We rent out small drill rigs, carriers and work platforms, which we build on our own decks.
We need one bare rubber-tracked crawler chassis with hydraulic drive to put under all of them; hirers are rough with it.

1. It carries 1,000 kg.
2. Our decks drop between the tracks on two level crosswise feet, 415 mm apart between centres. Each foot is 80 mm wide and 370 mm long, and we drill or weld it to suit.
3. Size: at most 1,600 mm long, 1,100 mm wide for yard gates and 450 mm high over the tracks. Mass: at most 400 kg, for our trailers.
4. Ground pressure with full payload is at most 35 kPa, so that we can cross lawns. At least 60 mm is free under the chassis between the tracks.
5. With full payload it travels at 1.7 km/h and turns on the spot on firm ground.
6. Our power packs give 16 L/min to each side, with relief at 160 bar. The valves are on the deck. Working hoses are 18 mm thick with G1/2 ends, drain hoses 13 mm with G1/4 ends; we fit the ends after threading the hoses through. They should reach the middle of the chassis without hanging below it.
7. A 40 mm stone carried in between track and wheel must not break anything.
8. It works in mud and standing water, and we clean it with a pressure washer.
9. Track tension is set from outside with a hand spanner. Tracks, wheels and motors are changed in our workshop with hand tools and a puller, without cutting or welding.
10. We take 500 a year. We aim at a factory cost below 2,400 euros each, tracks and motors included.

## Design

**What the loads come to**

I estimate the chassis at 316 kg, so the loaded machine weighs 1,316 × 9.81 = 12.9 kN, or 6.46 kN a side. Four cases size it:

- Turning on the spot. With a grip of 0.8 and 1,056 mm of track on the ground, the ground resists with 0.8 × 12,910 × 1.056 / 4 = 2,730 Nm. Over a gauge of 770 mm that is 3.54 kN a track, plus 0.32 kN of rolling resistance at 5 % of the weight.
- Reversing at the limit of grip. The pull of 5.2 kN runs round the idler, which carries twice that, 10.3 kN.
- A stone in the track, which must find slack somewhere.
- Half the machine on one roller, or the whole payload on one beam.

**Track and wheel size**

| Choice | Result | Verdict |
|---|---|---|
| Track 150 mm wide | 12.9 kN / (2 × 0.15 × 1.056 m²) = 41 kPa | over 35 kPa |
| Track 200 mm wide | 31 kPa | chosen |
| 18 teeth | axles 31 mm lower; the same beams hang 45 mm above the ground | under 60 mm |
| 25 teeth | 438 mm high; turning takes 738 Nm | little torque left |
| 22 teeth | 392 mm high; turning takes 3.86 kN × 0.168 m = 650 Nm | chosen |
| Stretched to 1,600 mm | turning takes 735 Nm | loses |
| 66 links of 48 mm | axles 1,056 mm apart, 1,448 mm long | chosen |

The track is a bought steel-cored one. Guide horns on its cores overlap the idler by 24 mm, with 2 mm of play a side.

**Driving without a gearbox**

A planetary track drive brings a brake, but costs more than an orbital wheel motor with the sprocket on its shaft. The cost aim decides for the orbital motor, provided that it stays cheaper with the brake it needs.

The sprocket moves 1,056 mm of track a turn, so 1.7 km/h is 27 rpm. A 500 cm³ motor needs 13.4 L/min for that, about 14.5 with leakage. It is rated at 800 Nm at 120 bar and peaks at 1,050 Nm at 160 bar. A 400 cm³ motor would give 640 Nm at 120 bar, just short; a 630 cm³ motor would need 17 L/min even without leakage.

The sprocket's web is dished round the motor's nose, so the track's middle runs only 6 mm beyond the front bearing. The hub sits on a 40 mm taper of 1:10 with a key. With the nut at 400 Nm I estimate that the taper alone holds 1,100 Nm, still to be tested.

**Giving way to a stone**

A 40 mm stone on the idler lengthens the track's path by 2 × (√(208² − 168²) − 168 × acos(168/208)) = 33 mm. On the sprocket it can stand on a tooth tip under a drive bar; the cords then pass at 170 + 40 + 16 = 226 mm, which takes 56 mm. The idler must therefore give way. A grease cylinder with an accumulator would do it, but adds seals and cost. I use an M20 screw with a coil spring in front of it.

The spring has 16 mm wire, 80 mm outside diameter and 8 active coils: 79,000 × 16⁴ / (8 × 64³ × 8) = 309 N/mm. Closed from 240 to 205 mm it holds 10.8 kN, just above the reversing load, which is 10.6 kN at the drawn mass. The grip is less certain than that margin, so a test must show whether the idler stands still in hard reverse; if not, the preload must rise. It gives 20 mm, which is 40 mm of track, and stops at 17 kN. A shoulder screw holds the preload, so it isn't on the track.

The yoke slides 50 mm back to lay the track on and 35 mm forward for wear.

**A frame that stays light**

Plain side plates of 12 mm under a 16 mm top, without the walls between them, would still add about 40 kg. On the 345 kg of the pieces as drawn, with a tenth of doubt, that makes 420 kg, over the limit. So the side plates are 6 mm and the top 8 mm, with a wall behind each web of the crossbeams.

With 6.46 kN midway between the axles, a side frame bends under 6,460 × 1.056 / 4 = 1,700 Nm. If the outer plate takes half, it sees 54 MPa at its spanner window.

The crossbeams are 130 mm square tube with 5 mm walls. A 100 mm tube with the same corners has only 76 mm of flat for the 80 mm feet; a 150 mm tube with the same top leaves 56 mm below. The whole payload on the middle of one beam gives about 29 MPa at its hose holes.

The sprocket hangs behind the frame on a 15 mm motor plate. At the spring's stop the track pulls 17 kN, 80 mm beside that plate. The plate alone would see about 210 MPa at its seam, so a tail of the top plate and a flat gusset share the bending.

**Wheels that stand in mud**

Three rollers a side, 110 mm across, straddle the horns. With half the machine on one, its shaft sees about 105 MPa where it steps down to 20 mm. Rollers and idlers run on sealed ball bearings behind lip seals. Each lip runs on a hardened sleeve, whose shield closes the bore to a gap of 0.5 mm packed with grease.

**Pieces and processes at 500 a year**

| Pieces | Material | Process | What it asks |
|---|---|---|---|
| Frame plates, walls, rails, brackets, gussets, yoke arms and bridge | S355 | laser, welded | flat shapes; tabs in the top plate locate most of the frame |
| Motor plate | S355 | laser, then milled | bore and screw holes from one zero |
| Crossbeams | S355 tube | sawn, holes cut in a jig | straight ends |
| Sprocket, idler | 42CrMo4 | sand cast, turned, induction hardened | 2° draft, rims thick enough to feed |
| Roller, 3,000 a year | C45 | drop forged, turned, hardened | bored from both ends |
| Shafts, sleeves, spring seat | C45 | turned; sleeves hardened; shafts and sleeves ground | round shapes |
| Push rod | S355 | turned | welded to the bridge |
| Spring | spring steel | coiled, shot peened | ground ends |
| Access cover | DC01 | laser, zinc plated | flat |

Tracks, motors, bearings, seals, shims and fasteners are bought.

**Hoses**

The chassis has no cables or hoses of its own. The buyer's hoses run from the motors over the gussets and into the rear beam through 50 mm side holes. The four working hoses leave by its top hole; side by side they need 2.41 × 18 = 43 mm. The drain hoses pass straight through and rise in front.

**Building and repairing it**

1. Stand the walls in the top plate's slots, add rails, side plates, motor plate, brackets and skid, and weld.
2. Weld in beams and gussets; paint.
3. Fit the tension screws, push the rollers up into their open slots, shim and bolt them.
4. Close the spring on its yoke in a press, fit the idler and slide the yoke in from the front.
5. Bolt on the motors, then the sprockets, and screw on the access covers.
6. Lay the tracks on with the yokes back, and tension them.

Repairs run the same way back. The spring stays captive when the yoke comes out.

**Check against the brief**

| Need | Verdict |
|---|---|
| 1,000 kg | met in static bending under the weight: at most 54 MPa in the frame's S355, which yields at 355, and 105 MPa in the rollers' C45 shafts, which yield at about 305; welds and twisting over a kerb to be tested |
| Deck feet | met: beams 415 mm apart, 106 mm flat, 418 mm between gussets; the rear foot must be drilled 50 mm in its middle for the hoses |
| Size | met: 1,448 × 970 × 392 mm of 1,600 × 1,100 × 450 mm, and 1,483 mm long with the idlers fully forward |
| 400 kg | open: 316 kg at first, about 345 kg from the pieces as drawn, which adds 2 % to the loads above; a tenth of doubt makes that 380 kg and leaves 20 kg for both parking brakes; to be weighed with them |
| Ground pressure, clearance | met: 31 kPa on average with the payload centred, more at one end if it isn't; 76 mm under the beams |
| 1.7 km/h | met: 14.5 of 16 L/min |
| Turning on the spot | met at a grip of 0.8: 650 of 800 Nm |
| Hoses | holes large enough; the bends from the ports to the beam's top hole are tight and need flexible hose, to be tested; the side holes lie only 65 mm under the beam's top, so we need the hose's least bend radius from the buyer, and must move the holes if it doesn't fit |
| 40 mm stone | slack met on the idler, 33 of 40 mm, but missed on the sprocket's tooth tips, 56 mm: the recoil must grow from 20 to at least 28 mm, with spring, motor and motor plate worked out for the higher pull; strength of the motor plate's joint to be tested |
| Mud and washing | to be tested |
| Tension and repair | met; the spanner swings only about 36° in its window, and needs 30° if turned over at each stroke |
| Cost | not costed, so all pieces and bought parts must be priced before release; served by direct motors, laser-cut tabbed plates, one rear wall for two places and catalogue parts; the parking brakes come on top |

A weak spot I don't accept: there is no brake. Closed valves hold the machine, but it creeps on a slope and must be chocked. Before any chassis goes out on hire, each drive needs a spring-applied parking brake, released by the pressure in its working hoses, as the brief names no other line, and proved on a slope with the full payload. This adds mass and cost, and narrows the orbital motor's lead over the planetary drive, so the two must be priced again. The brake's torque, its place on the motor and its release have still to be worked out: behind closed valves the machine's weight on a slope keeps one working hose under pressure, and that must not hold the brake off. The model doesn't have these parking brakes yet.

A weak spot I accept: the frame is one weldment, so a bent side frame can't be unbolted.

design.py (build123d, millimetres) builds the pieces and their assembly, and ends with product, the parts list, where each made piece names the folder of its shop programs. Its other words: bodies: what moves as one, the first standing still; joins: how the copies of a body hold; joints: a tree, each at 0 in the pose drawn; flexible: thin and springy; stops: copies that meet at the end of a range; couples: gears, screws, belts and cables; followers: pushed along until they touch; rolls: how it runs on the floor; springs: their two ends; order: each copy with the way it comes from, and how far; show: about six seconds of the product at work; set: formed after fitting; along: threaded on before the wire is fixed; carries: the load of its use; yearly: how many are made in a year; spec: the ratings, loads, sizes and flows of such a product; drives: what moves each axis; tools: tool points with their payload. Part 1 of 2:

FILE: design.py
"""Rubber-tracked crawler chassis for 1 t: a welded frame, two orbital wheel motors and two steel-cored tracks.
X points forward from the sprockets to the idlers. Copies are counted from the right side (-Y) to the left."""
import functools
from math import cos, degrees, pi, radians, sin, sqrt, tan

from build123d import *


# ---- Layout
PITCH, LINKS, TEETH = 48, 66, 22
PITCH_R = TEETH * PITCH / (2 * pi)
CENTRES = LINKS * PITCH / 2 - pi * PITCH_R
SPROCKET_X, IDLER_X = -CENTRES / 2, CENTRES / 2
GAUGE = 770
SIDES = (-1, 1)

# ---- Track, bought; heights count outward from the cords
TRACK_W = 200
TREAD_H, VALLEY_H, EDGE_H = 28, 10, 3
VALLEY_HALF, CHANNEL_HALF, CHANNEL_H = 55, 13, 8
PATH_H, PATH_HALF, EDGE_INNER_H = -14, 72, -10  # the rollers' path
LUG_INNER, LUG_OUTER, LUG_KNEE = 21, 83, 36
LUG_LONG, LUG_SHORT, LUG_SWEEP = 58, 34, 6
LUG_FLANK, CHANNEL_FLANK = 24, 21
SIPES, SIPE_STEP, SIPE_W, SIPE_DEEP = 4, 12, 2, 0.4
PAD_LONG, PAD_HIGH = 32, 3
SLIT_X, SLIT_W, SLIT_L = 19, 2, 22  # at both ends of each pad: they let the mud out of the pockets
TRACK_PHASE = -15  # from the top of the sprocket to the nearest core
BAR_H, BAR_D = -8, 16  # the drive bars lie in the carcass, next to the cords
POCKET_H, RIB_T = 5.5, 18  # the floor of the tooth pockets, and the rubber between them over each bar
CORE_HALF, CORE_T, CORE_DRAFT, CORE_R = 68, 24, 5, 3
WING_TOP, WING_ROOT_H, WING_TIP_H = -2, -12, -7
HORN_H, HORN_KNEE_H, HORN_T, HORN_INNER, HORN_OUTER, HORN_LEAN = -40, -33, 18, 14.5, 29, 2  # the horns guide the wheels over 24 mm
CORD_W, CORD_Y, CORD_OUTER_H, CORD_INNER_H = 45, 45, 1.5, -2.5  # 16 turns of 2 mm cord, 2.8 apart, in a cushion of rubber
AXIS_Z = PITCH_R + TREAD_H
SEAT_R = PITCH_R + BAR_H - BAR_D / 2
PATH_Z = TREAD_H - PATH_H

# ---- Side frame; heights count from the axles
FRAME_HALF, PLATE_T = 88, 6
FRAME_INNER = FRAME_HALF - PLATE_T
PLATE_REAR, PLATE_NOSE = -332, 640
PLATE_TOP, NOSE_HALF, NOSE_R = 100, 75, 85
STEP_X, STEP_RUN = 400, 30
WINDOW_X, WINDOW_Z, WINDOW_L, WINDOW_H, WINDOW_R = 0, -10, 155, 90, 20  # a 30 mm spanner swings 36 degrees in it
TOP_T, TOP_OVERHANG, TOP_TAIL, TAIL_W = 8, 7, -565, 62
TOP_HALF = FRAME_HALF + TOP_OVERHANG
TOP_REAR = PLATE_REAR - 10
IDLER_SLOT_X, IDLER_SLOT_W = 355, 36
COVER_X, COVER_U, COVER_L, COVER_W, COVER_T = -49, -15, 82, 140, 2
COVER_SCREWS = ((32, -35), (-32, 58))  # both clear of the horns
HATCH_L, HATCH_W = 40, 80
MOTOR_PLATE_T, MOTOR_PLATE_REAR, MOTOR_PLATE_LOW = 15, -97, -92
WALL_T, WALL_LOW, WALL_FOOT, WALL_CROP, WALL_HOLE, WALL_GAP = 6, -45, -58, 8, 88, 60
HORN_WAY_HALF, HORN_WAY_Z, HORN_WAY_R = 45, -58, 20  # the horns pass under the cross walls when a stone lifts the track between two rollers
BULKHEAD_T, BULKHEAD_LOW, BULKHEAD_SLOT_Z, BULKHEAD_SLOT = 20, -35, 62, (116, 40)
RAIL_T, RAIL_TO, RAIL_W, RAIL_WIDE, RAIL_TAIL = 10, 590, 20, 37, 15
RAIL_WIDE_XS, RAIL_RUN = (270, 425), 15  # wide where they brace the nose, narrow beside the idler's hub
TAB_L, TAB_PLAY, WALL_TAB_U = 30, 0.3, 45  # walls, plates and skid stand by tabs in slots of the top plate, and are plug welded there
PLATE_TAB_XS, MOTOR_TAB_X = (-300, 20, 340), -440
SKID_X, SKID_L, SKID_T, SKID_RAMP = 100, 180, 20, 45
SKID_H = SEAT_R - PLATE_TOP - TOP_T - 0.2
EDGE_BREAK = 0.5  # on the cut edges of the long plates and the beams' holes, for hands, hoses and paint

# ---- Crossbeams and gussets
BEAM, BEAM_WALL, BEAM_R = 130, 5, 12
BEAM_XS, BEAM_Z = (-195, 220), -55
BEAM_L = GAUGE - 2 * FRAME_HALF
BEAM_HOLE, SIDE_HOLE_Y = 50, 75
WELD_LAND, LOBE_R = 5, 25
WEB_XS = [x + k * (BEAM - BEAM_WALL) / 2 for x in BEAM_XS for k in SIDES]  # a wall of the side frame stands behind each web of the beams
REAR_WALL_XS, CROSS_WALL_XS, FRONT_WALL_X = (PLATE_REAR + WALL_T / 2, WEB_XS[0]), WEB_XS[1:3], WEB_XS[3]
GUSSET_T, GUSSET_L, GUSSET_H, GUSSET_NOSE = 8, 88, 64, 6
BRACE_L, BRACE_W, BRACE_NOSE = 175, 88, 22

# ---- Orbital motor; Z runs outward from the mounting face
FLANGE, FLANGE_T, FLANGE_R, FLANGE_HOLES = 176, 32, 20, 136
SPIGOT_D, SPIGOT_L, NOSE_D, NOSE_L = 125, 14, 110, 84
BODY_D, DISTRIBUTOR_T, GEAR_W, END_COVER_T = 160, 10, 65, 18
GEAR_Z = -FLANGE_T - DISTRIBUTOR_T - GEAR_W
TIE_BOLTS, TIE_R, TIE_NOTCH, TIE_SINK, TIE_TAP = 7, 68, 30, 8, 20
RECESS_D, RECESS_DEEP = 64, 2
GEAR_R, GEAR_ROLLER_D, ECCENTRIC = 38, 22, 3.25  # 500 cm3 a turn
LOBES = TIE_BOLTS - 1
SPLINE_D, CARDAN_L, CARDAN_D, CARDAN_HEAD = 30, 161.5, 25, 16
SPOOL_D, SPOOL_GROOVES, SPOOL_PORT_Z = 50, (-23, 7), -8
FEED_R, FEED_D = 33, 6
TAPER_BEARING, TAPER_BEARING_ZS = (50, 80, 20), (22, 62)  # 32010
FRONT_COVER_T, FRONT_SCREW_R, FRONT_SINK = 16, 47.5, 6.5
SHAFT_SEAL, DUST_SEAL = (42, 62, 7), (42, 50, 4)
STACK_RING, FRONT_RING, RING_CORD, RING_GROOVE = 105, 82, 2, (2.8, 1.5)
PORT_Y, PORT_D, DRAIN_D, PORT_DEEP = 32, 20.955, 13.157, 16  # G1/2 and G1/4, ISO 228
PORT_X, PORT_Z, PORT_SPOT, PORT_SINK = 103, -28, 34, 1  # spot faces to ISO 1179-1, far enough from the motor plate for a socket
BOSS_W, BOSS_T, DRAIN_Z = 104, 40, -FLANGE_T / 2
PORT_PITCH, DRAIN_PITCH = 25.4 / 14, 25.4 / 19
CHECK_R, CHECK_BALL, CHECK_OFFSET = 35, 6, 2  # the way out to the port lies beside the ball, which seats only toward the bearings
CHECK_Z = TAPER_BEARING_ZS[0] - 6
VENT_D, VENT_L, VENT_Z, VENT_ANGLE = 3, 60, 34, 35  # through the shaft, from the cardan's room to the drained room between the bearings
TAPER_D, TAPER_Z, TAPER_L, TAPER = 40, 102, 52, 1 / 10
KEY_W, KEY_H, KEY_L, KEY_Z, KEY_SEAT_R = 10, 8, 40, 129, 14.5  # DIN 6885 A
SHAFT_THREAD, SHAFT_PITCH, SHAFT_END = 24, 2, 187  # with the nut at 400 Nm the dry taper holds 1100 Nm without its key
NUT_H, NUT_AF, NUT_SLOT, WASHER_D, WASHER_T, PIN_D = 27, 36, 8, 50, 4, 5

# ---- Sprocket; Z runs outward from the middle of the track
SPROCKET_TIP_R, SPROCKET_W = 170, 22  # the teeth reach past the cords, and end 3.5 short of the pockets' floor
SPROCKET_RIM_R = 134  # under the gaps the rim is as thick as a tooth, so that the risers feed every tooth through it
GAP_R, GAP_FLANK, BACKLASH, TIP_R = 8.5, 22, 3, 3
WEB_T, DISH_R, DISH_FOOT_R = 11, 60, 100
HUB_D, HUB_FROM, HUB_TO, HUB_GRIP = 70, 15, 68, 30
HUB_RELIEF = 2  # the bore's mouth clears the shaft's shoulder as the nut draws the hub up its taper
KEYWAY_TO = KEY_SEAT_R + KEY_H + 0.3
CAST_DRAFT, CAST_R = 2, 4
HUB_BORE = TAPER_D - TAPER * (FRAME_HALF + HUB_FROM - TAPER_Z)

# ---- Idler, yoke and tensioner
IDLER_R = round(SEAT_R)
IDLER_W, IDLER_RIM_R, IDLER_WEB = 25, 139, 9
IDLER_HUB_D, IDLER_HUB_HALF, IDLER_CAVITY = 84, 58, 53
IDLER_BEARING, IDLER_SHOULDER, IDLER_COLLAR_D = (30, 62, 16), 27, 36  # 6206-2RS C3
IDLER_CLIP, IDLER_SEAL = (2, 65, 2.15), (40, 62, 7)  # DIN 472 62: ring, groove diameter and width
SLIDE_BACK, TAKE_UP, SLIDE_PLAY = 50, 35, 1  # back to lay the track on, forward as it beds in and wears
ARM_T, ARM_H, ARM_NOSE, ARM_TAP, ARM_LEAD = 20, 50, 24, 18, 4
ARM_REAR = FRONT_WALL_X + WALL_T / 2 + SLIDE_BACK - IDLER_X
ARM_INNER = FRAME_INNER - SLIDE_PLAY - ARM_T
RAIL_FROM, RAIL_Z = CROSS_WALL_XS[1] + WALL_T / 2, ARM_H / 2 + SLIDE_PLAY + RAIL_T / 2
AXLE_HALF, AXLE_FLAT, AXLE_SCREW_U = 80, 11, ARM_INNER + ARM_T / 2
AXLE_END_D, AXLE_RAMP = 28, 2  # the sleeves' O-rings pass clear over flats and screw holes, and climb a lead-in
BRIDGE_T = 20
SCREW_D, SCREW_PITCH, SCREW_L, SCREW_AF, LOCK_NUT_H = 20, 2.5, 150, 30, 18

# ---- Recoil spring of silicon-chromium wire, shot peened and pre-set: held at 11 kN, more than the track's grip asks in reverse, and 17 kN at its stop
SPRING_WIRE, SPRING_D, SPRING_COILS, SPRING_FREE, SPRING_L, RECOIL = 16, 80, 8, 240, 205, 20
ROD_D, ROD_SPIGOT, ROD_BORE, ROD_FLOOR = 45, 40, 32, 40
SEAT_T, SEAT_NOSE, SEAT_TAP, SOCKET_D, SOCKET_DEEP = 14, 42, 26, 22, 12
KEEPER_D, KEEPER_THREAD, KEEPER_PITCH, KEEPER_TIP, KEEPER_HEAD = 20, 16, 2, 22, (30, 14, 10)  # shoulder screw ISO 7379: head diameter, height and key
KEEPER_L = ROD_FLOOR + RECOIL
ROD_L = SPRING_L - SEAT_NOSE - RECOIL
ROD_END = ROD_L + BRIDGE_T - 4

# ---- Bottom rollers
ROLLER_D, ROLLER_HALF, TREAD_FROM, WAIST_D, WAIST_R, ROLLER_CAVITY = 110, 68, 33, 50, 3, 39  # the flanks stand 2 off the horns, as the idler does
ROLLER_BEARING, ROLLER_SHOULDER, ROLLER_COLLAR_D = (25, 47, 12), 41, 30  # 6005-2RS C3
ROLLER_CLIP, ROLLER_SEAL = (1.75, 49.5, 1.85), (30, 47, 7)  # DIN 472 47: ring, groove diameter and width
ROLLER_SINK = 0.5  # into the rubber, under the chassis' weight
ROLLER_Z = PATH_Z + ROLLER_D / 2 - ROLLER_SINK - AXIS_Z
BRACKET_T, BRACKET_W, BRACKET_FOOT, BRACKET_DOWN = 10, 80, 52, 20
TONGUE_W, TONGUE_H = 59, 6  # each bracket's shoulder stands under the foot of a wall, and its tongue against it
BRACKET_INNER = FRAME_INNER - BRACKET_T
SHIM_T, SHIM_W = 1, 50  # chosen from 0.5 to 2 to fill the welded gap and line the roller up
SHAFT_D, SHAFT_HALF, SHAFT_TAP, WIDE_WASHER = 20, FRAME_INNER - 1, 24, (13, 35, 5)
REAR_ROLLER_X, FRONT_ROLLER_X = WEB_XS[0] - (WALL_T + TONGUE_W) / 2, WEB_XS[3] + (WALL_T + TONGUE_W) / 2
ROLLER_XS = (REAR_ROLLER_X, (REAR_ROLLER_X + FRONT_ROLLER_X) / 2, FRONT_ROLLER_X)

# ---- Along the tensioner, with a new track taut
BULKHEAD_X = ROLLER_XS[1] + TONGUE_W / 2
SCREW_X = BULKHEAD_X - LOCK_NUT_H - TAKE_UP
SEAT_X = SCREW_X + SCREW_L - SOCKET_DEEP
SPRING_X = SEAT_X + SEAT_T
BRIDGE_X = SPRING_X + SPRING_L
ROD_X = BRIDGE_X - ROD_L

# ---- Fits, seals and locking
SEAL_GAP, SLOT_PLAY, YOKE_PLAY, LEAD_IN = 3.5, 0.5, 0.3, 0.5
SHIELD_GAP, SHIELD_PLAY = 1, 1  # each sleeve's shield runs in the wheel's bore, in front of the seal, in a gap packed with grease
SLEEVE_GROOVE_Z = 6  # an O-ring shuts the way between sleeve and shaft, squeezed by a quarter
WASHER_8, WASHER_12, WASHER_14 = (8.1, 12.7, 2), (12.2, 18, 2.5), (14.2, 21.1, 3)  # spring washers DIN 7980, drawn flat
BORE_TIGHT, SEAT_PLAY, END_FLOAT = 0.02, 0.01, 0.25  # the turning outer rings are pressed in N7; the standing inner rings slide on g6, and float each way
SLEEVE_PLAY, SPIGOT_PLAY = 0.08, 0.3

LOW = (Align.CENTER, Align.CENTER, Align.MIN)
HIGH = (Align.CENTER, Align.CENTER, Align.MAX)


def outline(points, radii=None, plane=Plane.XY):
    """A closed outline; radii rounds the corners with those numbers."""
    with BuildSketch() as flat:
        with BuildLine():
            Polyline(*points, close=True)
        make_face()
        for k, r in (radii or {}).items():
            fillet(flat.vertices().sort_by_distance((*points[k], 0))[0], r)
    face = flat.sketch.face()
    return plane * (face if face.normal_at().Z > 0 else -face)


def both_ends(half):
    """The section of a round piece that is alike at both ends, from its upper half."""
    return half + [(r, -z) for r, z in reversed(half) if z]


def both_sides(half):
    """A section that is alike left and right, from its right half."""
    return half + [(-y, h) for y, h in reversed(half)]


def plate(points, thickness, radii=None):
    with BuildPart() as piece:
        extrude(outline(points, radii), thickness)
    return piece.part


def ring(bore, outside, width):
    with BuildPart() as piece:
        Cylinder(outside / 2, width, align=LOW)
        Cylinder(bore / 2, width, align=LOW, mode=Mode.SUBTRACT)
    return piece.part


def passage(start, end, d):
    way = Vector(end) - Vector(start)
    return Solid.make_cylinder(d / 2, way.length, Plane(start, z_dir=way))


# ================================================================ Bought: steel-cored rubber track
def station(s):
    """The place on the cords s along the track from the top of the sprocket; Z points outward."""
    s %= LINKS * PITCH
    half = LINKS * PITCH / 2
    along = s % half
    x, turn = min(along, CENTRES) - CENTRES / 2, degrees(max(along - CENTRES, 0) / PITCH_R)
    return Rot(0, 180 * (s >= half), 0) * Pos(x, 0, 0) * Rot(0, turn, 0) * Pos(0, 0, PITCH_R)


def stations(step=1, shift=0):
    return [station(TRACK_PHASE + shift + k * PITCH) for k in range(0, LINKS, step)]


def endless(section):
    """A section (across, height) carried round both wheels."""
    face = outline([(y, PITCH_R + h) for y, h in section], plane=Plane.YZ)
    with BuildPart() as loop:
        for turn in (Rot(0, 0, 0), Rot(0, 180, 0)):
            extrude(turn * Pos(SPROCKET_X, 0, 0) * face, CENTRES, dir=(turn * Pos(1, 0, 0)).position)
            revolve(turn * Pos(IDLER_X, 0, 0) * face, Axis((turn * Pos(IDLER_X, 0, 0)).position, (0, 1, 0)), 180)
    return loop.part


def lug_row(side):
    """One row of lugs: a siped band, of which a flanked block is left over every second gap between cores."""
    deep = TREAD_H - EDGE_H + 1
    sipes = [(LUG_INNER + LUG_OUTER) / 2 + (k - (SIPES - 1) / 2) * SIPE_STEP for k in range(SIPES)]
    crown = [p for y in sipes for p in ((y - SIPE_W / 2, TREAD_H), (y, TREAD_H - SIPE_DEEP), (y + SIPE_W / 2, TREAD_H))]
    section = [(LUG_INNER - deep * tan(radians(CHANNEL_FLANK)), TREAD_H - deep), (LUG_INNER, TREAD_H), *crown,
               (LUG_OUTER, TREAD_H), (TRACK_W / 2 - 0.5, TREAD_H - deep)]
    rear, front = -LUG_LONG / 2, LUG_LONG / 2
    on = (TRACK_W / 2 - LUG_KNEE) / (LUG_OUTER - LUG_KNEE)
    plan = [(rear, 0), (front, 0), (front, LUG_KNEE), (front + on * (rear - LUG_SWEEP + LUG_SHORT - front), TRACK_W / 2),
            (rear - on * LUG_SWEEP, TRACK_W / 2), (rear, LUG_KNEE)]
    with BuildPart() as block:
        extrude(outline([(x, side * y) for x, y in plan], plane=Plane.XY.offset(TREAD_H + 0.5)), -deep - 7.5)
        draft(block.faces().filter_by(Axis.Z, reverse=True), Plane.XY.offset(TREAD_H), LUG_FLANK)
    band = endless([(side * y, h) for y, h in section])
    return [(band & (place * block.part)).solid() for place in stations(2, -side * PITCH / 2)]


@functools.cache
def track_skin():
    """The outer form of the track's rubber. Ribs over the cores divide the groove between the horns into tooth pockets."""
    half = [(CHANNEL_HALF - 1, CHANNEL_H), (CHANNEL_HALF, VALLEY_H), (VALLEY_HALF, VALLEY_H), (TRACK_W / 2, EDGE_H), (TRACK_W / 2, EDGE_INNER_H),
            (PATH_HALF, PATH_H), (HORN_INNER + 1, PATH_H), (HORN_INNER + 1, WING_TOP), (HORN_INNER - 1, POCKET_H)]
    with BuildPart() as pad:
        with BuildSketch(Plane.XZ):
            with Locations((0, CHANNEL_H + PAD_HIGH)):
                Trapezoid(PAD_LONG + 3, PAD_HIGH + 1, 70, align=(Align.CENTER, Align.MAX))
        extrude(amount=LUG_INNER - 2, both=True)
    with BuildPart() as rib:
        with Locations((0, 0, BAR_H)):
            Box(RIB_T, 2 * HORN_INNER + 4, POCKET_H + 1 - BAR_H, align=LOW)
    with BuildPart() as slit:
        Box(SLIT_W, SLIT_L, VALLEY_H, align=LOW)
    with BuildPart() as track:
        add(endless(both_sides(half)))
        add([*lug_row(-1), *lug_row(1), *(place * pad.part for place in stations(2)), *(place * rib.part for place in stations())])
        add([place * Pos(k * SLIT_X, 0, 0) * slit.part for place in stations(2) for k in SIDES], mode=Mode.SUBTRACT)
    return track.part


def forged(points, thickness, radii=None):
    """A section in the dies' parting X = 0, drafted to both sides."""
    with BuildPart() as piece:
        extrude(outline(points, radii, Plane.YZ), thickness / 2)
        draft(piece.faces().filter_by(Axis.X, reverse=True), Plane.YZ, CORE_DRAFT)
        mirror(about=Plane.YZ)
    return piece.part


def core_bar():
    """A forged core: two wings that lie in the rubber, a guide horn on each, and the round drive bar between them.."""
    wing = [(HORN_INNER, WING_TOP), (CORE_HALF, WING_TOP), (CORE_HALF, WING_TIP_H), (HORN_OUTER, WING_ROOT_H), (HORN_INNER, WING_ROOT_H)]
    horn = [(HORN_INNER, BAR_H), (HORN_INNER, HORN_KNEE_H), (HORN_INNER + HORN_LEAN, HORN_H), (HORN_OUTER - HORN_LEAN, HORN_H), (HORN_OUTER, HORN_KNEE_H), (HORN_OUTER, BAR_H)]
    with BuildPart() as core:
        add([forged(horn, HORN_T, {2: CORE_R, 3: CORE_R}), forged(wing, CORE_T)])
        mirror(about=Plane.XZ)
        with Locations((0, 0, BAR_H)):
            Cylinder(BAR_D / 2, HORN_INNER + HORN_OUTER - 4, rotation=(90, 0, 0))
    return core.part


@functools.cache
def make_track_core():
    """The track's steel chain: the cores on their two bands of cord, which bend between them. Cord and cushion are one band."""
    bar, band = core_bar(), endless(both_sides([(CORD_W / 2, CORD_OUTER_H), (CORD_W / 2, CORD_INNER_H)]))
    with BuildPart() as chain:
        add([*(Pos(0, k * CORD_Y, 0) * band for k in SIDES), *(place * bar for place in stations())])
    return chain.part


@functools.cache
def make_track():
    with BuildPart() as track:
        add(track_skin())
        add(make_track_core(), mode=Mode.SUBTRACT)
    return track.part


# ================================================================ Frame
def tabs(places):
    """Tabs on a plate's upper edge, as high as the top plate is thick."""
    with BuildSketch() as row:
        with Locations([(x, PLATE_TOP) for x in places]):
            Rectangle(TAB_L, 2 * TOP_T)
    return row.sketch


def side_plate():
    """The outline that inner and outer plate share; Y is the height over the axles."""
    nose_x = PLATE_NOSE - NOSE_R + sqrt(NOSE_R ** 2 - NOSE_HALF ** 2)
    with BuildSketch() as blank:
        with BuildLine():
            Polyline((nose_x, NOSE_HALF), (STEP_X + STEP_RUN, NOSE_HALF), (STEP_X, PLATE_TOP), (PLATE_REAR, PLATE_TOP), (PLATE_REAR, -NOSE_HALF), (nose_x, -NOSE_HALF))
            ThreePointArc((nose_x, -NOSE_HALF), (PLATE_NOSE, 0), (nose_x, NOSE_HALF))
        make_face()
        add(tabs(PLATE_TAB_XS))
    return blank.sketch


def free_edges(part):
    """A side plate's cut edges on both faces, except those that are welded to the top plate."""
    return [e for face in part.faces().filter_by(Axis.Z) for e in face.edges() if e.center().Y < PLATE_TOP - EDGE_BREAK]


def make_inner_plate():
    with BuildPart() as piece:
        with BuildSketch() as blank:
            add(side_plate())
            with Locations([(x, BEAM_Z) for x in BEAM_XS]):  # lobes that close the beams' ends
                RectangleRounded(BEAM + 2 * WELD_LAND, BEAM + 2 * WELD_LAND, BEAM_R + WELD_LAND)
            fillet(blank.vertices().filter_by_position(Axis.Y, -NOSE_HALF - 1, 1 - NOSE_HALF).sort_by(Axis.X)[1:-1], LOBE_R)
        extrude(amount=PLATE_T, dir=(0, 0, 1))
        chamfer([e for e in free_edges(piece.part) if e.center().X > PLATE_REAR + EDGE_BREAK], EDGE_BREAK)  # the rear edge is welded to the motor plate
    return piece.part


def make_outer_plate():
    with BuildPart() as piece:
        with BuildSketch():
            add(side_plate())
            with Locations((WINDOW_X, WINDOW_Z)):  # for the spanner on the tension screw
                RectangleRounded(WINDOW_L, WINDOW_H, WINDOW_R, mode=Mode.SUBTRACT)
        extrude(amount=PLATE_T, dir=(0, 0, 1))
        chamfer(free_edges(piece.part), EDGE_BREAK)
    return piece.part


def make_top_plate():
    """Y points outboard. The tail stiffens the motor plate; the slot clears the idler when it is run back."""
    tail, slot = TAIL_W - TOP_HALF, IDLER_SLOT_W / 2
    points = [(TOP_TAIL, -TOP_HALF), (STEP_X, -TOP_HALF), (STEP_X, -slot), (IDLER_SLOT_X, -slot), (IDLER_SLOT_X, slot), (STEP_X, slot),
              (STEP_X, TOP_HALF), (TOP_REAR, TOP_HALF), (TOP_REAR, tail), (TOP_TAIL, tail)]
    walls = [*((x, WALL_T) for x in (*REAR_WALL_XS, *CROSS_WALL_XS, FRONT_WALL_X)), (BULKHEAD_X + BULKHEAD_T / 2, BULKHEAD_T)]
    slots = [*((x, k * WALL_TAB_U, t, TAB_L) for x, t in walls for k in SIDES),
             *((x, k * (FRAME_HALF - PLATE_T / 2), TAB_L, PLATE_T) for x in PLATE_TAB_XS for k in SIDES),
             (MOTOR_TAB_X, MOTOR_PLATE_T / 2 - FRAME_HALF, TAB_L, MOTOR_PLATE_T), (SKID_X, 0, TAB_L, SKID_T)]
    with BuildPart() as piece:
        with BuildSketch():
            add(outline(points, {0: 3, 1: 3, 3: 10, 4: 10, 6: 3, 7: 3, 8: 40, 9: 20}))
            with Locations((COVER_X, COVER_U)):
                SlotOverall(HATCH_W, HATCH_L, rotation=90, mode=Mode.SUBTRACT)
                with Locations(*COVER_SCREWS):
                    Circle(8 / 2, mode=Mode.SUBTRACT)
            for x, u, along, over in slots:
                with Locations((x, u)):
                    Rectangle(along + TAB_PLAY, over + TAB_PLAY, mode=Mode.SUBTRACT)
        extrude(amount=TOP_T)
        chamfer([e for face in piece.faces().filter_by(Axis.Z) for rim in face.wires().sort_by(SortBy.LENGTH)[-2:] for e in rim.edges()], EDGE_BREAK)  # outline and hatch
    return piece.part


def make_access_cover():
    with BuildPart() as piece:
        with BuildSketch():
            RectangleRounded(COVER_L, COVER_W, 2)
            with Locations(*COVER_SCREWS):
                Circle(9 / 2, mode=Mode.SUBTRACT)
        extrude(amount=COVER_T)
    return piece.part


def make_motor_plate():
    front = PLATE_REAR - SPROCKET_X
    points = [(MOTOR_PLATE_REAR, MOTOR_PLATE_LOW), (-MOTOR_PLATE_REAR, MOTOR_PLATE_LOW), (front - 50, -NOSE_HALF), (front, -NOSE_HALF), (front, PLATE_TOP), (MOTOR_PLATE_REAR, PLATE_TOP)]
    with BuildPart() as piece:
        with BuildSketch():
            add(outline(points, {0: 26, 1: 26, 5: 30}))
            add(tabs([MOTOR_TAB_X - SPROCKET_X]))
        extrude(amount=MOTOR_PLATE_T, dir=(0, 0, 1))
        Hole((SPIGOT_D + SPIGOT_PLAY) / 2)
        with GridLocations(FLANGE_HOLES, FLANGE_HOLES, 2, 2):
            Hole(14 / 2)
        chamfer([e for e in piece.edges().filter_by(GeomType.CIRCLE) if e.radius > SPIGOT_D / 2], LEAD_IN)
    return piece.part


def wall(lower_edge, radii=None):
    """A wall between the side plates; X points outboard. Its upper corners are cropped to clear their seams."""
    w, crop = FRAME_INNER, WALL_CROP
    with BuildSketch() as blank:
        add(outline([*lower_edge, (w, PLATE_TOP - crop), (w - crop, PLATE_TOP), (crop - w, PLATE_TOP), (-w, PLATE_TOP - crop)], radii))
        add(tabs([k * WALL_TAB_U for k in SIDES]))
    return blank.sketch


def arch(low):
    """The lower edge of a wall that spans a roller and stands on its two brackets."""
    foot = [(BRACKET_INNER - 4, low), (BRACKET_INNER, low - 4), (BRACKET_INNER, WALL_FOOT), (FRAME_INNER, WALL_FOOT)]
    return [(-u, z) for u, z in reversed(foot)] + foot


def make_rear_wall():
    """One closes the side frame, one backs the rear web of the rear beam.."""
    with BuildPart() as piece:
        extrude(wall(arch(WALL_LOW)), WALL_T, dir=(0, 0, 1))
    return piece.part


def make_cross_wall():
    """It backs a beam's web over its whole height and ties it to the outer plate, in an arch over the horns. The front one passes the recoil spring.."""
    lower_edge = [(-FRAME_INNER, BEAM_Z - BEAM / 2), *((k * HORN_WAY_HALF, HORN_WAY_Z) for k in SIDES), (FRAME_INNER, WELD_LAND - NOSE_HALF)]
    with BuildPart() as piece:
        extrude(wall(lower_edge, {1: HORN_WAY_R, 2: HORN_WAY_R}), WALL_T, dir=(0, 0, 1))
        Hole(WALL_HOLE / 2)
    return piece.part


def make_front_wall():
    """It backs the front web of the front beam, holds the four rails in its notches, and is the yoke's rear stop.."""
    with BuildPart() as piece:
        with BuildSketch():
            add(wall(arch(WALL_LOW)))
            Circle(WALL_HOLE / 2, mode=Mode.SUBTRACT)
            Rectangle(WALL_GAP, WALL_HOLE, align=(Align.CENTER, Align.MAX), mode=Mode.SUBTRACT)
            with GridLocations(2 * FRAME_INNER, 2 * RAIL_Z, 2, 2):
                Rectangle(2 * RAIL_WIDE, RAIL_T + TAB_PLAY, mode=Mode.SUBTRACT)
        extrude(amount=WALL_T, dir=(0, 0, 1))
    return piece.part


def make_bulkhead():
    with BuildPart() as piece:
        with BuildSketch():
            add(wall(arch(BULKHEAD_LOW)))
            with Locations((0, BULKHEAD_SLOT_Z)):
                SlotOverall(*BULKHEAD_SLOT, mode=Mode.SUBTRACT)
        extrude(amount=BULKHEAD_T, dir=(0, 0, 1))
        Hole(SCREW_D / 2)
    return piece.part


def make_guide_rail():
    """Y counts inward from the side plate. It carries the nose's side load back into the front wall and the cross wall.."""
    wide_from, wide_to = RAIL_WIDE_XS
    points = [(RAIL_FROM, 0), (RAIL_TO, 0), (RAIL_TO, RAIL_W), (wide_to + RAIL_RUN, RAIL_W), (wide_to, RAIL_WIDE), (wide_from, RAIL_WIDE), (RAIL_FROM, RAIL_TAIL)]
    return plate(points, RAIL_T, {2: 5, 3: 15, 4: 10})


def fork(d, mouth):
    """An open slot for a shaft of diameter d at the origin, with a flared mouth that far toward +X."""
    r = (d + SLOT_PLAY) / 2
    with BuildSketch() as slot:
        add(outline([(0, -r), (mouth - 4, -r), (mouth, -r - 1.5), (mouth, r + 1.5), (mouth - 4, r), (0, r)]))
        Circle(r)
    return Pos(SLOT_PLAY / 2, 0) * slot.sketch


def make_roller_bracket():
    shoulder = WALL_FOOT - ROLLER_Z
    half = [(BRACKET_FOOT / 2, -BRACKET_DOWN), (BRACKET_W / 2, BRACKET_DOWN), (BRACKET_W / 2, shoulder), (TONGUE_W / 2, shoulder), (TONGUE_W / 2, shoulder + TONGUE_H)]
    points = both_sides(half)
    with BuildPart() as piece:
        with BuildSketch():
            add(outline(points, {0: 6, len(points) - 1: 6}))
            add(fork(SHAFT_D, BRACKET_DOWN), rotation=-90, mode=Mode.SUBTRACT)
        extrude(amount=BRACKET_T)
    return piece.part


def make_top_skid():
    half = [(TAB_L / 2, -TOP_T), (TAB_L / 2, 0), (SKID_L / 2, 0), (SKID_L / 2, 8), (SKID_L / 2 - SKID_RAMP, SKID_H)]
    return plate(both_sides(half), SKID_T, {4: 60, 5: 60})


def make_crossbeam():
    with BuildPart() as piece:
        with BuildSketch(Plane.XZ):
            RectangleRounded(BEAM, BEAM, BEAM_R)
            RectangleRounded(BEAM - 2 * BEAM_WALL, BEAM - 2 * BEAM_WALL, BEAM_R - BEAM_WALL, mode=Mode.SUBTRACT)
        extrude(amount=BEAM_L / 2, both=True)
        Cylinder(BEAM_HOLE / 2, BEAM, mode=Mode.SUBTRACT)
        with GridLocations(0, 2 * SIDE_HOLE_Y, 1, 2):
            Cylinder(BEAM_HOLE / 2, BEAM, rotation=(0, 90, 0), mode=Mode.SUBTRACT)
        chamfer([e for face in piece.faces().filter_by(lambda f: max(abs(f.center().X), abs(f.center().Z)) > BEAM / 2 - EDGE_BREAK) for hole in face.inner_wires() for e in hole.edges()], EDGE_BREAK)
    return piece.part


def make_beam_gusset():
    return plate([(8, 0), (GUSSET_L, 0), (GUSSET_L, GUSSET_NOSE), (GUSSET_NOSE, GUSSET_H), (0, GUSSET_H), (0, 8)], GUSSET_T)


def make_motor_gusset():
    return plate([(8, 0), (BRACE_L, 0), (BRACE_L, BRACE_NOSE), (0, BRACE_W), (0, 8)], GUSSET_T)


# ================================================================ Sprocket
def sprocket_teeth():
    """The toothed outline; a gap lies on +X."""
    root = BACKLASH / 2 + GAP_R * tan(radians(90 - GAP_FLANK) / 2)
    reach = SPROCKET_TIP_R + 1
    gap = outline(both_ends([(SEAT_R, root), (reach, root + (reach - SEAT_R) * tan(radians(GAP_FLANK)))]), {0: GAP_R, 3: GAP_R})
    with BuildSketch() as teeth:
        Circle(SPROCKET_TIP_R)
        with PolarLocations(0, TEETH):
            add(gap, mode=Mode.SUBTRACT)
        fillet([v for v in teeth.vertices() if Vector(v).length > SPROCKET_TIP_R - 0.1], TIP_R)
    return teeth.sketch


@functools.cache
def sprocket_casting(stock=0):
    """Toothed rim, dished web and hub, with that much stock on the hub's end."""
    lean, w, t = tan(radians(CAST_DRAFT)), SPROCKET_W / 2, WEB_T / 2
    hub_r = HUB_D / 2 + 2
    web = [(0, HUB_FROM), (DISH_R, HUB_FROM), (DISH_FOOT_R, -t), (SPROCKET_RIM_R - 3, -t), (SPROCKET_RIM_R, -w), (SPROCKET_RIM_R + 6, -w),
           (SPROCKET_RIM_R + 6, w), (SPROCKET_RIM_R, w), (SPROCKET_RIM_R - 3, t), (DISH_FOOT_R + 3, t), (DISH_R + 3, HUB_FROM + WEB_T + 1),
           (hub_r + (HUB_TO - HUB_FROM - WEB_T - 1) * lean, HUB_FROM + WEB_T + 1), (hub_r - stock * lean, HUB_TO + stock), (0, HUB_TO + stock)]
    with BuildPart() as casting:
        extrude(sprocket_teeth(), w, dir=(0, 0, 1))
        draft(casting.faces().filter_by(Axis.Z, reverse=True), Plane.XY, CAST_DRAFT)
        mirror(about=Plane.XY)
        Cylinder(SPROCKET_RIM_R + 3, SPROCKET_W, mode=Mode.SUBTRACT)
        revolve(outline(web, {2: 20, 3: CAST_R, 8: CAST_R, 9: 20, 10: 12, 11: 6}, Plane.XZ), Axis.Z)
    return casting.part


def make_sprocket():
    with BuildPart() as piece:
        add(sprocket_casting())
        small = HUB_BORE - TAPER * (HUB_TO - HUB_FROM)
        bore = [(0, HUB_FROM), (HUB_BORE / 2 + HUB_RELIEF, HUB_FROM), (HUB_BORE / 2 - TAPER * HUB_RELIEF / 2, HUB_FROM + HUB_RELIEF), (small / 2, HUB_TO), (0, HUB_TO)]
        revolve(outline(bore, plane=Plane.XZ), Axis.Z, mode=Mode.SUBTRACT)
        with Locations((0, 0, HUB_TO - HUB_GRIP)):
            add(ring(HUB_D, 2 * HUB_D, HUB_GRIP), mode=Mode.SUBTRACT)
        chamfer(piece.faces().sort_by(Axis.Z)[-1].outer_wire().edges(), 1)
        with Locations((0, 0, HUB_FROM)):
            Box(KEYWAY_TO, KEY_W, HUB_TO - HUB_FROM, align=(Align.MIN, Align.CENTER, Align.MIN), mode=Mode.SUBTRACT)
    return piece.part


# ================================================================ Idler and rollers
def bearing_bore(bearing, shoulder, clip, face, cavity):
    """From the wheel's face inward: seat for seal and bearing, with the circlip's groove between them."""
    r, groove = (bearing[1] - BORE_TIGHT) / 2, shoulder + bearing[2]
    return [(r + 1, face), (r, face - 1), (r, groove + clip[2]), (clip[1] / 2, groove + clip[2]), (clip[1] / 2, groove), (r, groove), (r, shoulder), (cavity / 2, shoulder)]


@functools.cache
def idler_casting(stock=0):
    """Hub, web and rim, with that much stock on the tread and the hub's ends."""
    lean, w, t = tan(radians(CAST_DRAFT)), IDLER_W / 2, IDLER_WEB / 2
    hub_r, tread = IDLER_HUB_D / 2, IDLER_R + stock
    half = [(tread + (w * lean if stock else 0), 0), (tread, w), (IDLER_RIM_R, w), (IDLER_RIM_R - 3, t), (hub_r + (IDLER_HUB_HALF - t) * lean, t),
            (hub_r - stock * lean, IDLER_HUB_HALF + stock), (0, IDLER_HUB_HALF + stock)]
    points = both_ends(half)
    with BuildPart() as casting:
        revolve(outline(points, {3: CAST_R, 4: 10, len(points) - 3: CAST_R, len(points) - 4: 10}, Plane.XZ), Axis.Z)
    return casting.part


def make_idler():
    bore = [(0, IDLER_HUB_HALF), *bearing_bore(IDLER_BEARING, IDLER_SHOULDER, IDLER_CLIP, IDLER_HUB_HALF, IDLER_CAVITY)]
    with BuildPart() as piece:
        add(idler_casting())
        revolve(outline(both_ends(bore), plane=Plane.XZ), Axis.Z, mode=Mode.SUBTRACT)
        chamfer([e for e in piece.edges().filter_by(GeomType.CIRCLE) if e.radius > IDLER_R - 1 and abs(e.center().Z) > 1], 2)
    return piece.part


def roller_outside():
    """From the waist over the tread to the face."""
    r = ROLLER_D / 2
    return [(WAIST_D / 2, TREAD_FROM - 2), (r - 2, TREAD_FROM - 2), (r, TREAD_FROM), (r, ROLLER_HALF - 2), (r - 2, ROLLER_HALF)]


def make_roller():
    points = both_ends(roller_outside() + bearing_bore(ROLLER_BEARING, ROLLER_SHOULDER, ROLLER_CLIP, ROLLER_HALF, ROLLER_CAVITY))
    with BuildPart() as piece:
        revolve(outline(points, {0: WAIST_R, len(points) - 1: WAIST_R}, Plane.XZ), Axis.Z)
    return piece.part


def shaft_section(bearing, collar_d, shoulder, end, end_d, ramp_foot=None):
    """Half of a fixed shaft, from its collar to its chamfered end. It steps down to end_d behind the bearing,
    so that the bolt clamps the sleeve on that step and leaves the inner ring free; or further out, by a ramp that ends at ramp_foot."""
    r, collar, step = (bearing[0] - SEAT_PLAY) / 2, shoulder - END_FLOAT, shoulder + bearing[2] + END_FLOAT
    last = end_d / 2
    seat = [(r, ramp_foot - AXLE_RAMP), (last, ramp_foot)] if ramp_foot else [(r, step - 0.3), (r - 0.3, step), (last, step)]
    return [(collar_d / 2, collar), (r, collar), *seat, (last, end - 1), (last - 1, end), (0, end)]


ROLLER_SHAFT = shaft_section(ROLLER_BEARING, ROLLER_COLLAR_D, ROLLER_SHOULDER, SHAFT_HALF, SHAFT_D)
IDLER_AXLE = shaft_section(IDLER_BEARING, IDLER_COLLAR_D, IDLER_SHOULDER, AXLE_HALF, AXLE_END_D, ARM_INNER - LEAD_IN)


def make_roller_shaft():
    with BuildPart() as piece:
        revolve(outline(both_ends(ROLLER_SHAFT), plane=Plane.XZ), Axis.Z)
        for turn in (0, 180):
            with Locations(Rot(turn, 0, 0) * Pos(0, 0, SHAFT_HALF)):
                Cylinder(12 / 2, SHAFT_TAP, align=HIGH, mode=Mode.SUBTRACT)
                Cylinder(10.2 / 2, SHAFT_TAP + 5, align=HIGH, mode=Mode.SUBTRACT)
    return piece.part


def make_idler_axle():
    """The flats at its ends seat the heads of the two screws that hold it in the yoke."""
    with BuildPart() as piece:
        revolve(outline(both_ends(IDLER_AXLE), plane=Plane.XZ), Axis.Z)
        for turn in (0, 180):
            with Locations(Rot(turn, 0, 0) * Pos(AXLE_FLAT, 0, ARM_INNER + 1)):
                Box(10, 40, ARM_T, align=(Align.MIN, Align.CENTER, Align.MIN), mode=Mode.SUBTRACT)
            with Locations(Rot(turn, 0, 0) * Pos(0, 0, AXLE_SCREW_U)):
                Cylinder(9 / 2, 40, rotation=(0, 90, 0), mode=Mode.SUBTRACT)
    return piece.part


def sleeve_section(shaft_d, seal, length):
    """The seal's lip runs on it, behind its shield. Z = 0 lies toward the bearing."""
    r, out, rim = (shaft_d + SLEEVE_PLAY) / 2, seal[0] / 2, (seal[1] - SHIELD_PLAY) / 2
    shield = SEAL_GAP + seal[2] + SHIELD_GAP - END_FLOAT
    return [(r + LEAD_IN, 0), (out - 1, 0), (out, 2.5), (out, shield), (rim, shield), (rim, length - 1), (rim - 1, length), (r, length), (r, LEAD_IN)]


ROLLER_SLEEVE_Z = ROLLER_SHOULDER + ROLLER_BEARING[2] + END_FLOAT
IDLER_SLEEVE_Z = IDLER_SHOULDER + IDLER_BEARING[2] + END_FLOAT
ROLLER_SLEEVE = sleeve_section(SHAFT_D, ROLLER_SEAL, BRACKET_INNER - SHIM_T - ROLLER_SLEEVE_Z)
IDLER_SLEEVE = sleeve_section(IDLER_BEARING[0], IDLER_SEAL, ARM_INNER - YOKE_PLAY - IDLER_SLEEVE_Z)


def seal_sleeve(section, shaft_d):
    with BuildPart() as piece:
        revolve(outline(section, plane=Plane.XZ), Axis.Z)
        with Locations((0, 0, SLEEVE_GROOVE_Z)):
            Cylinder(shaft_d / 2 + RING_GROOVE[1], RING_GROOVE[0], align=LOW, mode=Mode.SUBTRACT)
    return piece.part


def make_roller_sleeve():
    return seal_sleeve(ROLLER_SLEEVE, SHAFT_D)


def make_idler_sleeve():
    return seal_sleeve(IDLER_SLEEVE, IDLER_BEARING[0])


def make_yoke_arm():
    h = ARM_H / 2
    with BuildPart() as piece:
        with BuildSketch():
            add(outline(both_ends([(ARM_REAR, h - ARM_LEAD / 2), (ARM_REAR + ARM_LEAD, h), (ARM_NOSE, h)]), {2: 3, 3: 3}))
            add(fork(AXLE_END_D, ARM_NOSE), mode=Mode.SUBTRACT)
        extrude(amount=ARM_T / 2, both=True)
        with Locations(Plane.YZ):
            Cylinder(8 / 2, AXLE_END_D / 2 + ARM_TAP, align=HIGH, mode=Mode.SUBTRACT)
            Cylinder(6.8 / 2, AXLE_END_D / 2 + ARM_TAP + 4, align=HIGH, mode=Mode.SUBTRACT)
    return piece.part


def make_yoke_bridge():
    """Its round middle is the spring's front seat."""
    with BuildPart() as piece:
        with BuildSketch():
            Rectangle(2 * ARM_INNER, ARM_H)
            Circle(SPRING_D / 2)
            Circle((ROD_SPIGOT + SPIGOT_PLAY) / 2, mode=Mode.SUBTRACT)
        extrude(amount=BRIDGE_T)
    return piece.part


def make_push_rod():
    """It guides the spring, and its end at Z = 0 stops the recoil. The shoulder screw slides in its floor."""
    r, spigot, hole = ROD_D / 2, ROD_SPIGOT / 2, (KEEPER_D + SLOT_PLAY) / 2
    points = [(hole, 0), (r - 2, 0), (r, 2), (r, ROD_L), (spigot, ROD_L), (spigot, ROD_END - 1), (spigot - 1, ROD_END), (ROD_BORE / 2, ROD_END), (ROD_BORE / 2, ROD_FLOOR), (hole, ROD_FLOOR)]
    with BuildPart() as piece:
        revolve(outline(points, plane=Plane.XZ), Axis.Z)
    return piece.part


def make_spring_seat():
    """The tension screw's tip bears on the floor of the socket at Z = 0; the shoulder screw is tightened on the nose."""
    r, nose, socket, end = SPRING_D / 2, ROD_D / 2, SOCKET_D / 2, SEAT_T + SEAT_NOSE
    points = [(0, SOCKET_DEEP), (socket, SOCKET_DEEP), (socket, 2), (socket + 2, 0), (r - 1, 0), (r, 1), (r, SEAT_T), (nose, SEAT_T), (nose, end - 2), (nose - 2, end), (0, end)]
    with BuildPart() as piece:
        revolve(outline(points, plane=Plane.XZ), Axis.Z)
        with Locations((0, 0, end)):
            Hole(KEEPER_THREAD / 2, SEAT_TAP)
            Hole((KEEPER_THREAD - KEEPER_PITCH) / 2, SEAT_TAP + 2 * KEEPER_PITCH)
    return piece.part


def make_recoil_spring():
    return ring(SPRING_D - 2 * SPRING_WIRE, SPRING_D, SPRING_L)


# ================================================================ Bought: orbital wheel motor
FEED_ANGLE = 180 / TIE_BOLTS  # the rollers and the ports' galleries lie between the bolts


def ring_groove(bore):
    return ring(bore - 0.4, bore - 0.4 + 2 * RING_GROOVE[0], RING_GROOVE[1])


def check_valve(k):
    return Rot(0, 0, k * FEED_ANGLE) * Pos(CHECK_R, 0, CHECK_Z)

def make_motor_housing():
    side = FLANGE / 2
    with BuildPart() as boss:  # it carries the working ports out over the distributor
        with Locations((PORT_X + PORT_SINK, 0, PORT_Z)):
            Box(BOSS_T, BOSS_W, BOSS_T, align=(Align.MAX, Align.CENTER, Align.CENTER))
        fillet(boss.edges().filter_by(Axis.X), 12)
        Cylinder(BODY_D / 2 + 0.5, 4 * BOSS_T, mode=Mode.SUBTRACT)
    with BuildPart() as piece:
        with BuildSketch():
            RectangleRounded(FLANGE, FLANGE, FLANGE_R)
        extrude(amount=-FLANGE_T)
        fillet(piece.faces().sort_by(Axis.Z)[0].edges(), 3)
        add(boss.part)
        Cylinder(SPIGOT_D / 2, SPIGOT_L, align=LOW)
        chamfer(piece.faces().sort_by(Axis.Z)[-1].edges(), 1)
        Cylinder(NOSE_D / 2, NOSE_L, align=LOW)
        Hole(SPOOL_D / 2 + 0.02)
        with Locations((0, 0, NOSE_L)):
            Hole(TAPER_BEARING[1] / 2, NOSE_L - TAPER_BEARING_ZS[0])
            with PolarLocations(FRONT_SCREW_R, 6):
                Hole(6 / 2, 14)
        with GridLocations(FLANGE_HOLES, FLANGE_HOLES, 2, 2):
            Hole(15.5 / 2)
        ways = [ring_groove(FRONT_RING).moved(Pos(0, 0, NOSE_L - RING_GROOVE[1]))]
        for k in range(TIE_BOLTS):
            turn = Rot(0, 0, k * 360 / TIE_BOLTS)
            ways += [turn * passage((TIE_R, 0, -FLANGE_T), (TIE_R, 0, TIE_TAP - FLANGE_T), 10),
                     turn * passage((FEED_R, 0, -FLANGE_T), (FEED_R, 0, SPOOL_PORT_Z + 4), FEED_D),
                     turn * passage((0, 0, SPOOL_PORT_Z), (FEED_R, 0, SPOOL_PORT_Z), FEED_D - 1)]
        for k, z in zip(SIDES, SPOOL_GROOVES):
            turn, inner, outer = Rot(0, 0, k * FEED_ANGLE), (CHECK_R + 8, 0, z), (PORT_X - PORT_DEEP, k * PORT_Y, PORT_Z + 5)
            ways += [passage((PORT_X, k * PORT_Y, PORT_Z), (PORT_X + PORT_SINK, k * PORT_Y, PORT_Z), PORT_SPOT),
                     passage((PORT_X, k * PORT_Y, PORT_Z), (PORT_X - PORT_DEEP - 2, k * PORT_Y, PORT_Z), PORT_D),
                     passage(outer, (turn * Pos(CHECK_R + 3, 0, z)).position, 8), turn * passage((0, 0, z), inner, 9),
                     turn * passage((CHECK_R + CHECK_OFFSET, 0, z), (CHECK_R + CHECK_OFFSET, 0, CHECK_Z), 4),
                     turn * passage((CHECK_R, 0, CHECK_Z), (CHECK_R, 0, TAPER_BEARING_ZS[0]), 4),
                     check_valve(k) * passage((0, 0, -CHECK_BALL / 2), (0, 0, CHECK_BALL / 2), CHECK_BALL + 1)]
        ways += [passage((-side, 0, DRAIN_Z), (PORT_DEEP - side, 0, DRAIN_Z), DRAIN_D), passage((PORT_DEEP - side - 3, 0, DRAIN_Z - 1), (-CHECK_R + 4, 0, TAPER_BEARING_ZS[0] + 3), 5)]
        for way in ways:
            add(way, mode=Mode.SUBTRACT)
    return piece.part


def stack_disc(thickness):
    """A layer of the motor's body, with the holes of the tie bolts."""
    with BuildPart() as disc:
        Cylinder(BODY_D / 2, thickness, align=LOW)
        chamfer(disc.edges().filter_by(GeomType.CIRCLE), 0.8)
        with PolarLocations(TIE_R, TIE_BOLTS):
            Hole(10.5 / 2)
    return disc.part


def make_motor_distributor():
    with BuildPart() as piece:
        add(stack_disc(DISTRIBUTOR_T))
        Hole(SPLINE_D / 2 + 1)
        with PolarLocations(FEED_R, TIE_BOLTS):
            Hole(FEED_D / 2)
        with Locations((0, 0, 0), (0, 0, DISTRIBUTOR_T - RING_GROOVE[1])):
            add(ring_groove(STACK_RING), mode=Mode.SUBTRACT)
    return piece.part


def make_motor_stator():
    with BuildPart() as piece:
        add(stack_disc(GEAR_W))
        Hole(GEAR_R)
        with PolarLocations(GEAR_R, TIE_BOLTS, FEED_ANGLE):
            Hole(GEAR_ROLLER_D / 2 + 0.01)
    return piece.part


def make_motor_roller():
    with BuildPart() as piece:
        Cylinder(GEAR_ROLLER_D / 2, GEAR_W - 0.04, align=LOW)
    return piece.part


def make_motor_rotor():
    """Six lobes on the equidistant of an epitrochoid, which touches all seven rollers. The spline's teeth are left out."""
    points = []
    for k in range(LOBES * 20):
        t = 2 * pi * k / (LOBES * 20)
        path = Vector(cos(t), sin(t)) * GEAR_R + Vector(cos(TIE_BOLTS * t), sin(TIE_BOLTS * t)) * ECCENTRIC
        normal = Vector(cos(t), sin(t)) * GEAR_R + Vector(cos(TIE_BOLTS * t), sin(TIE_BOLTS * t)) * ECCENTRIC * TIE_BOLTS
        points.append(path - normal.normalized() * (GEAR_ROLLER_D / 2 + 0.04))
    with BuildPart() as piece:
        with BuildSketch():
            with BuildLine():
                Spline(*points, periodic=True)
            make_face()
            Circle(SPLINE_D / 2, mode=Mode.SUBTRACT)
        extrude(amount=GEAR_W - 0.04, dir=(0, 0, 1))
    return piece.part


def make_motor_cardan():
    """One crowned spline sits in the rotor, the other in the shaft. Their teeth are left out."""
    with BuildPart() as piece:
        with Locations((ECCENTRIC, 0, 0), (0, 0, CARDAN_L - CARDAN_HEAD)):
            Cylinder(SPLINE_D / 2 - 0.04, CARDAN_HEAD, align=LOW)
        chamfer(piece.edges().filter_by(GeomType.CIRCLE), 2)
        add(passage((ECCENTRIC, 0, CARDAN_HEAD - 2), (0, 0, CARDAN_L - CARDAN_HEAD + 2), CARDAN_D))
    return piece.part


def make_motor_end_cover():
    """Z = 0 is the outer face."""
    with BuildPart() as piece:
        add(stack_disc(END_COVER_T))
        with BuildSketch():
            with PolarLocations(TIE_R + TIE_NOTCH / 2, TIE_BOLTS):
                SlotCenterToCenter(TIE_NOTCH, TIE_NOTCH)
        extrude(amount=TIE_SINK, mode=Mode.SUBTRACT)
        Cone(RECESS_D / 2, RECESS_D / 2 - RECESS_DEEP, RECESS_DEEP, align=LOW, mode=Mode.SUBTRACT)
        with Locations((0, 0, END_COVER_T - RING_GROOVE[1])):
            add(ring_groove(STACK_RING), mode=Mode.SUBTRACT)
    return piece.part


def make_motor_front_cover():
    """Z = 0 lies on the housing's nose; the collar below it sets the bearings."""
    with BuildPart() as piece:
        Cylinder(NOSE_D / 2, FRONT_COVER_T, align=LOW)
        chamfer(piece.faces().sort_by(Axis.Z)[-1].edges(), 1.5)
        collar = NOSE_L - TAPER_BEARING_ZS[1] - TAPER_BEARING[2]
        with Locations((0, 0, -collar)):
            add(ring(TAPER_BEARING[1] - 8, TAPER_BEARING[1] - 0.04, collar))
        Hole(SHAFT_SEAL[0] / 2 + 0.5)
        Cylinder(SHAFT_SEAL[1] / 2, SHAFT_SEAL[2], align=LOW, mode=Mode.SUBTRACT)
        with Locations((0, 0, FRONT_COVER_T)):
            Hole(DUST_SEAL[1] / 2, DUST_SEAL[2])
            with PolarLocations(FRONT_SCREW_R, 6):
                CounterBoreHole(6.6 / 2, 11 / 2, FRONT_SINK)
    return piece.part


PIN_Z = FRAME_HALF + HUB_TO + WASHER_T + NUT_H - NUT_SLOT + PIN_D / 2


def make_motor_shaft():
    """Spool valve, bearing seats, seal land, 1:10 taper and thread in one."""
    r, rear, floor = SPOOL_D / 2, 0.5 - FLANGE_T, GEAR_Z + CARDAN_L + 0.5
    collar = (TAPER_BEARING_ZS[0] + TAPER_BEARING[2], TAPER_BEARING_ZS[1])
    grooves = [p for z in SPOOL_GROOVES for p in ((r, z - 4), (r - 4, z - 4), (r - 4, z + 4), (r, z + 4))]
    front, land, tip = collar[1] + TAPER_BEARING[2], SHAFT_SEAL[0] / 2, TAPER_Z + TAPER_L
    points = [(0, floor), (SPLINE_D / 2, floor), (SPLINE_D / 2, rear), (r, rear), *grooves, (r, collar[0]), (r + 4, collar[0]), (r + 4, collar[1]), (r, collar[1]),
              (r, front), (land, front), (land, TAPER_Z), (TAPER_D / 2, TAPER_Z), ((TAPER_D - TAPER * TAPER_L) / 2, tip), (SHAFT_THREAD / 2, tip),
              (SHAFT_THREAD / 2, SHAFT_END - 1), (SHAFT_THREAD / 2 - 1, SHAFT_END), (2.5, SHAFT_END), (0, SHAFT_END - 4)]
    with BuildPart() as piece:
        revolve(outline(points, plane=Plane.XZ), Axis.Z)
        for k, z in enumerate(SPOOL_GROOVES):  # six slots from each groove commutate the seven feeds
            with Locations((0, 0, (z + SPOOL_PORT_Z) / 2)):
                with PolarLocations(r, LOBES, (k + 0.5) * 180 / LOBES):
                    Box(6, 7, abs(z - SPOOL_PORT_Z) + 6, mode=Mode.SUBTRACT)
        with BuildSketch(Plane.YZ.offset(KEY_SEAT_R)):
            with Locations((0, KEY_Z)):
                SlotOverall(KEY_L, KEY_W, rotation=90)
        extrude(amount=KEY_H, mode=Mode.SUBTRACT)
        with Locations((0, 0, PIN_Z)):
            Cylinder(PIN_D / 2, 2 * SHAFT_THREAD, rotation=(0, 90, 0), mode=Mode.SUBTRACT)
        with Locations((SPLINE_D / 2, 0, VENT_Z)):
            Cylinder(VENT_D / 2, VENT_L, rotation=(0, VENT_ANGLE, 0), mode=Mode.SUBTRACT)
    return piece.part


def make_motor_cone():
    """Inner ring and rollers of a 32010; its back face is Z = 0."""
    d, big, w = TAPER_BEARING
    d -= 0.02  # pressed onto the shaft
    with BuildPart() as piece:
        revolve(outline([(d / 2, 0), (d / 2 + 6, 0), (d / 2 + 6, 3), (d / 2 + 4, w - 1), (d / 2 + 3, w - 1), (d / 2, w - 1)], plane=Plane.XZ), Axis.Z)
        with PolarLocations(0, 20):
            add(passage((big / 2 - 6.3, 0, 4), (big / 2 - 9.2, 0, w - 3), 6.6))
    return piece.part


def make_motor_cup():
    d, big, w = TAPER_BEARING
    with BuildPart() as piece:
        revolve(outline([(big / 2 - 2.9, 4.5), (big / 2, 4.5), (big / 2, w), (big / 2 - 6.35, w)], plane=Plane.XZ), Axis.Z)
    return piece.part


def plug(d, head, length=12):
    with BuildPart() as piece:
        Cylinder(head / 2, 4, align=LOW)
        Cylinder(d / 2, length, align=HIGH)
        with BuildSketch(Plane.XY.offset(4)):
            RegularPolygon(round(d / 2) / 2, 6, major_radius=False)
        extrude(amount=-7, mode=Mode.SUBTRACT)
    return piece.part


# ================================================================ Bought: standard parts
def hexagon(af, height):
    corner = af / 2 / cos(radians(30))
    edge = (corner - af / 2) * tan(radians(30))
    with BuildPart() as piece:
        with BuildSketch():
            RegularPolygon(af / 2, 6, major_radius=False)
        extrude(amount=height)
        revolve(outline([(0, 0), (af / 2, 0), (corner + 0.1, edge), (corner + 0.1, height - edge), (af / 2, height), (0, height)], plane=Plane.XZ), Axis.Z, mode=Mode.INTERSECT)
    return piece.part


def shank(d, length):
    with BuildPart() as piece:
        Cylinder(d / 2, length, align=HIGH)
        chamfer(piece.faces().sort_by(Axis.Z)[0].edges(), 0.6)
    return piece.part


def hex_bolt(d, length, af, head):
    with BuildPart() as piece:
        add([hexagon(af, head), shank(d, length)])
    return piece.part


def socket_screw(d, length, head_d, head, key, domed=False):
    with BuildPart() as piece:
        if domed:
            revolve(outline([(0, 0), (head_d / 2, 0), (head_d / 2, 0.4 * head), (0.22 * head_d, head), (0, head)], {2: 1.5}, Plane.XZ), Axis.Z)
        else:
            Cylinder(head_d / 2, head, align=LOW)
            chamfer(piece.faces().sort_by(Axis.Z)[-1].edges(), 0.09 * d)
        add(shank(d, length))
        with BuildSketch(Plane.XY.offset(head)):
            RegularPolygon(key / 2, 6, major_radius=False)
        extrude(amount=-0.55 * head, mode=Mode.SUBTRACT)
    return piece.part


def make_shoulder_screw():
    """It holds the recoil spring at its fitted length, so that the preload isn't on the track."""
    with BuildPart() as piece:
        add(socket_screw(KEEPER_D, KEEPER_L, *KEEPER_HEAD))
        add(shank(KEEPER_THREAD, KEEPER_L + KEEPER_TIP))
    return piece.part


def make_roller_shim():
    """Its slot opens toward +X."""
    with BuildPart() as piece:
        with BuildSketch():
            RectangleRounded(SHIM_W, SHIM_W, 8)
            add(fork(SHAFT_D, SHIM_W / 2), mode=Mode.SUBTRACT)
        extrude(amount=SHIM_T, dir=(0, 0, 1))
    return piece.part


def make_lock_nut():
    with BuildPart() as piece:
        add(hexagon(SCREW_AF, LOCK_NUT_H))
        Hole(SCREW_D / 2)
    return piece.part
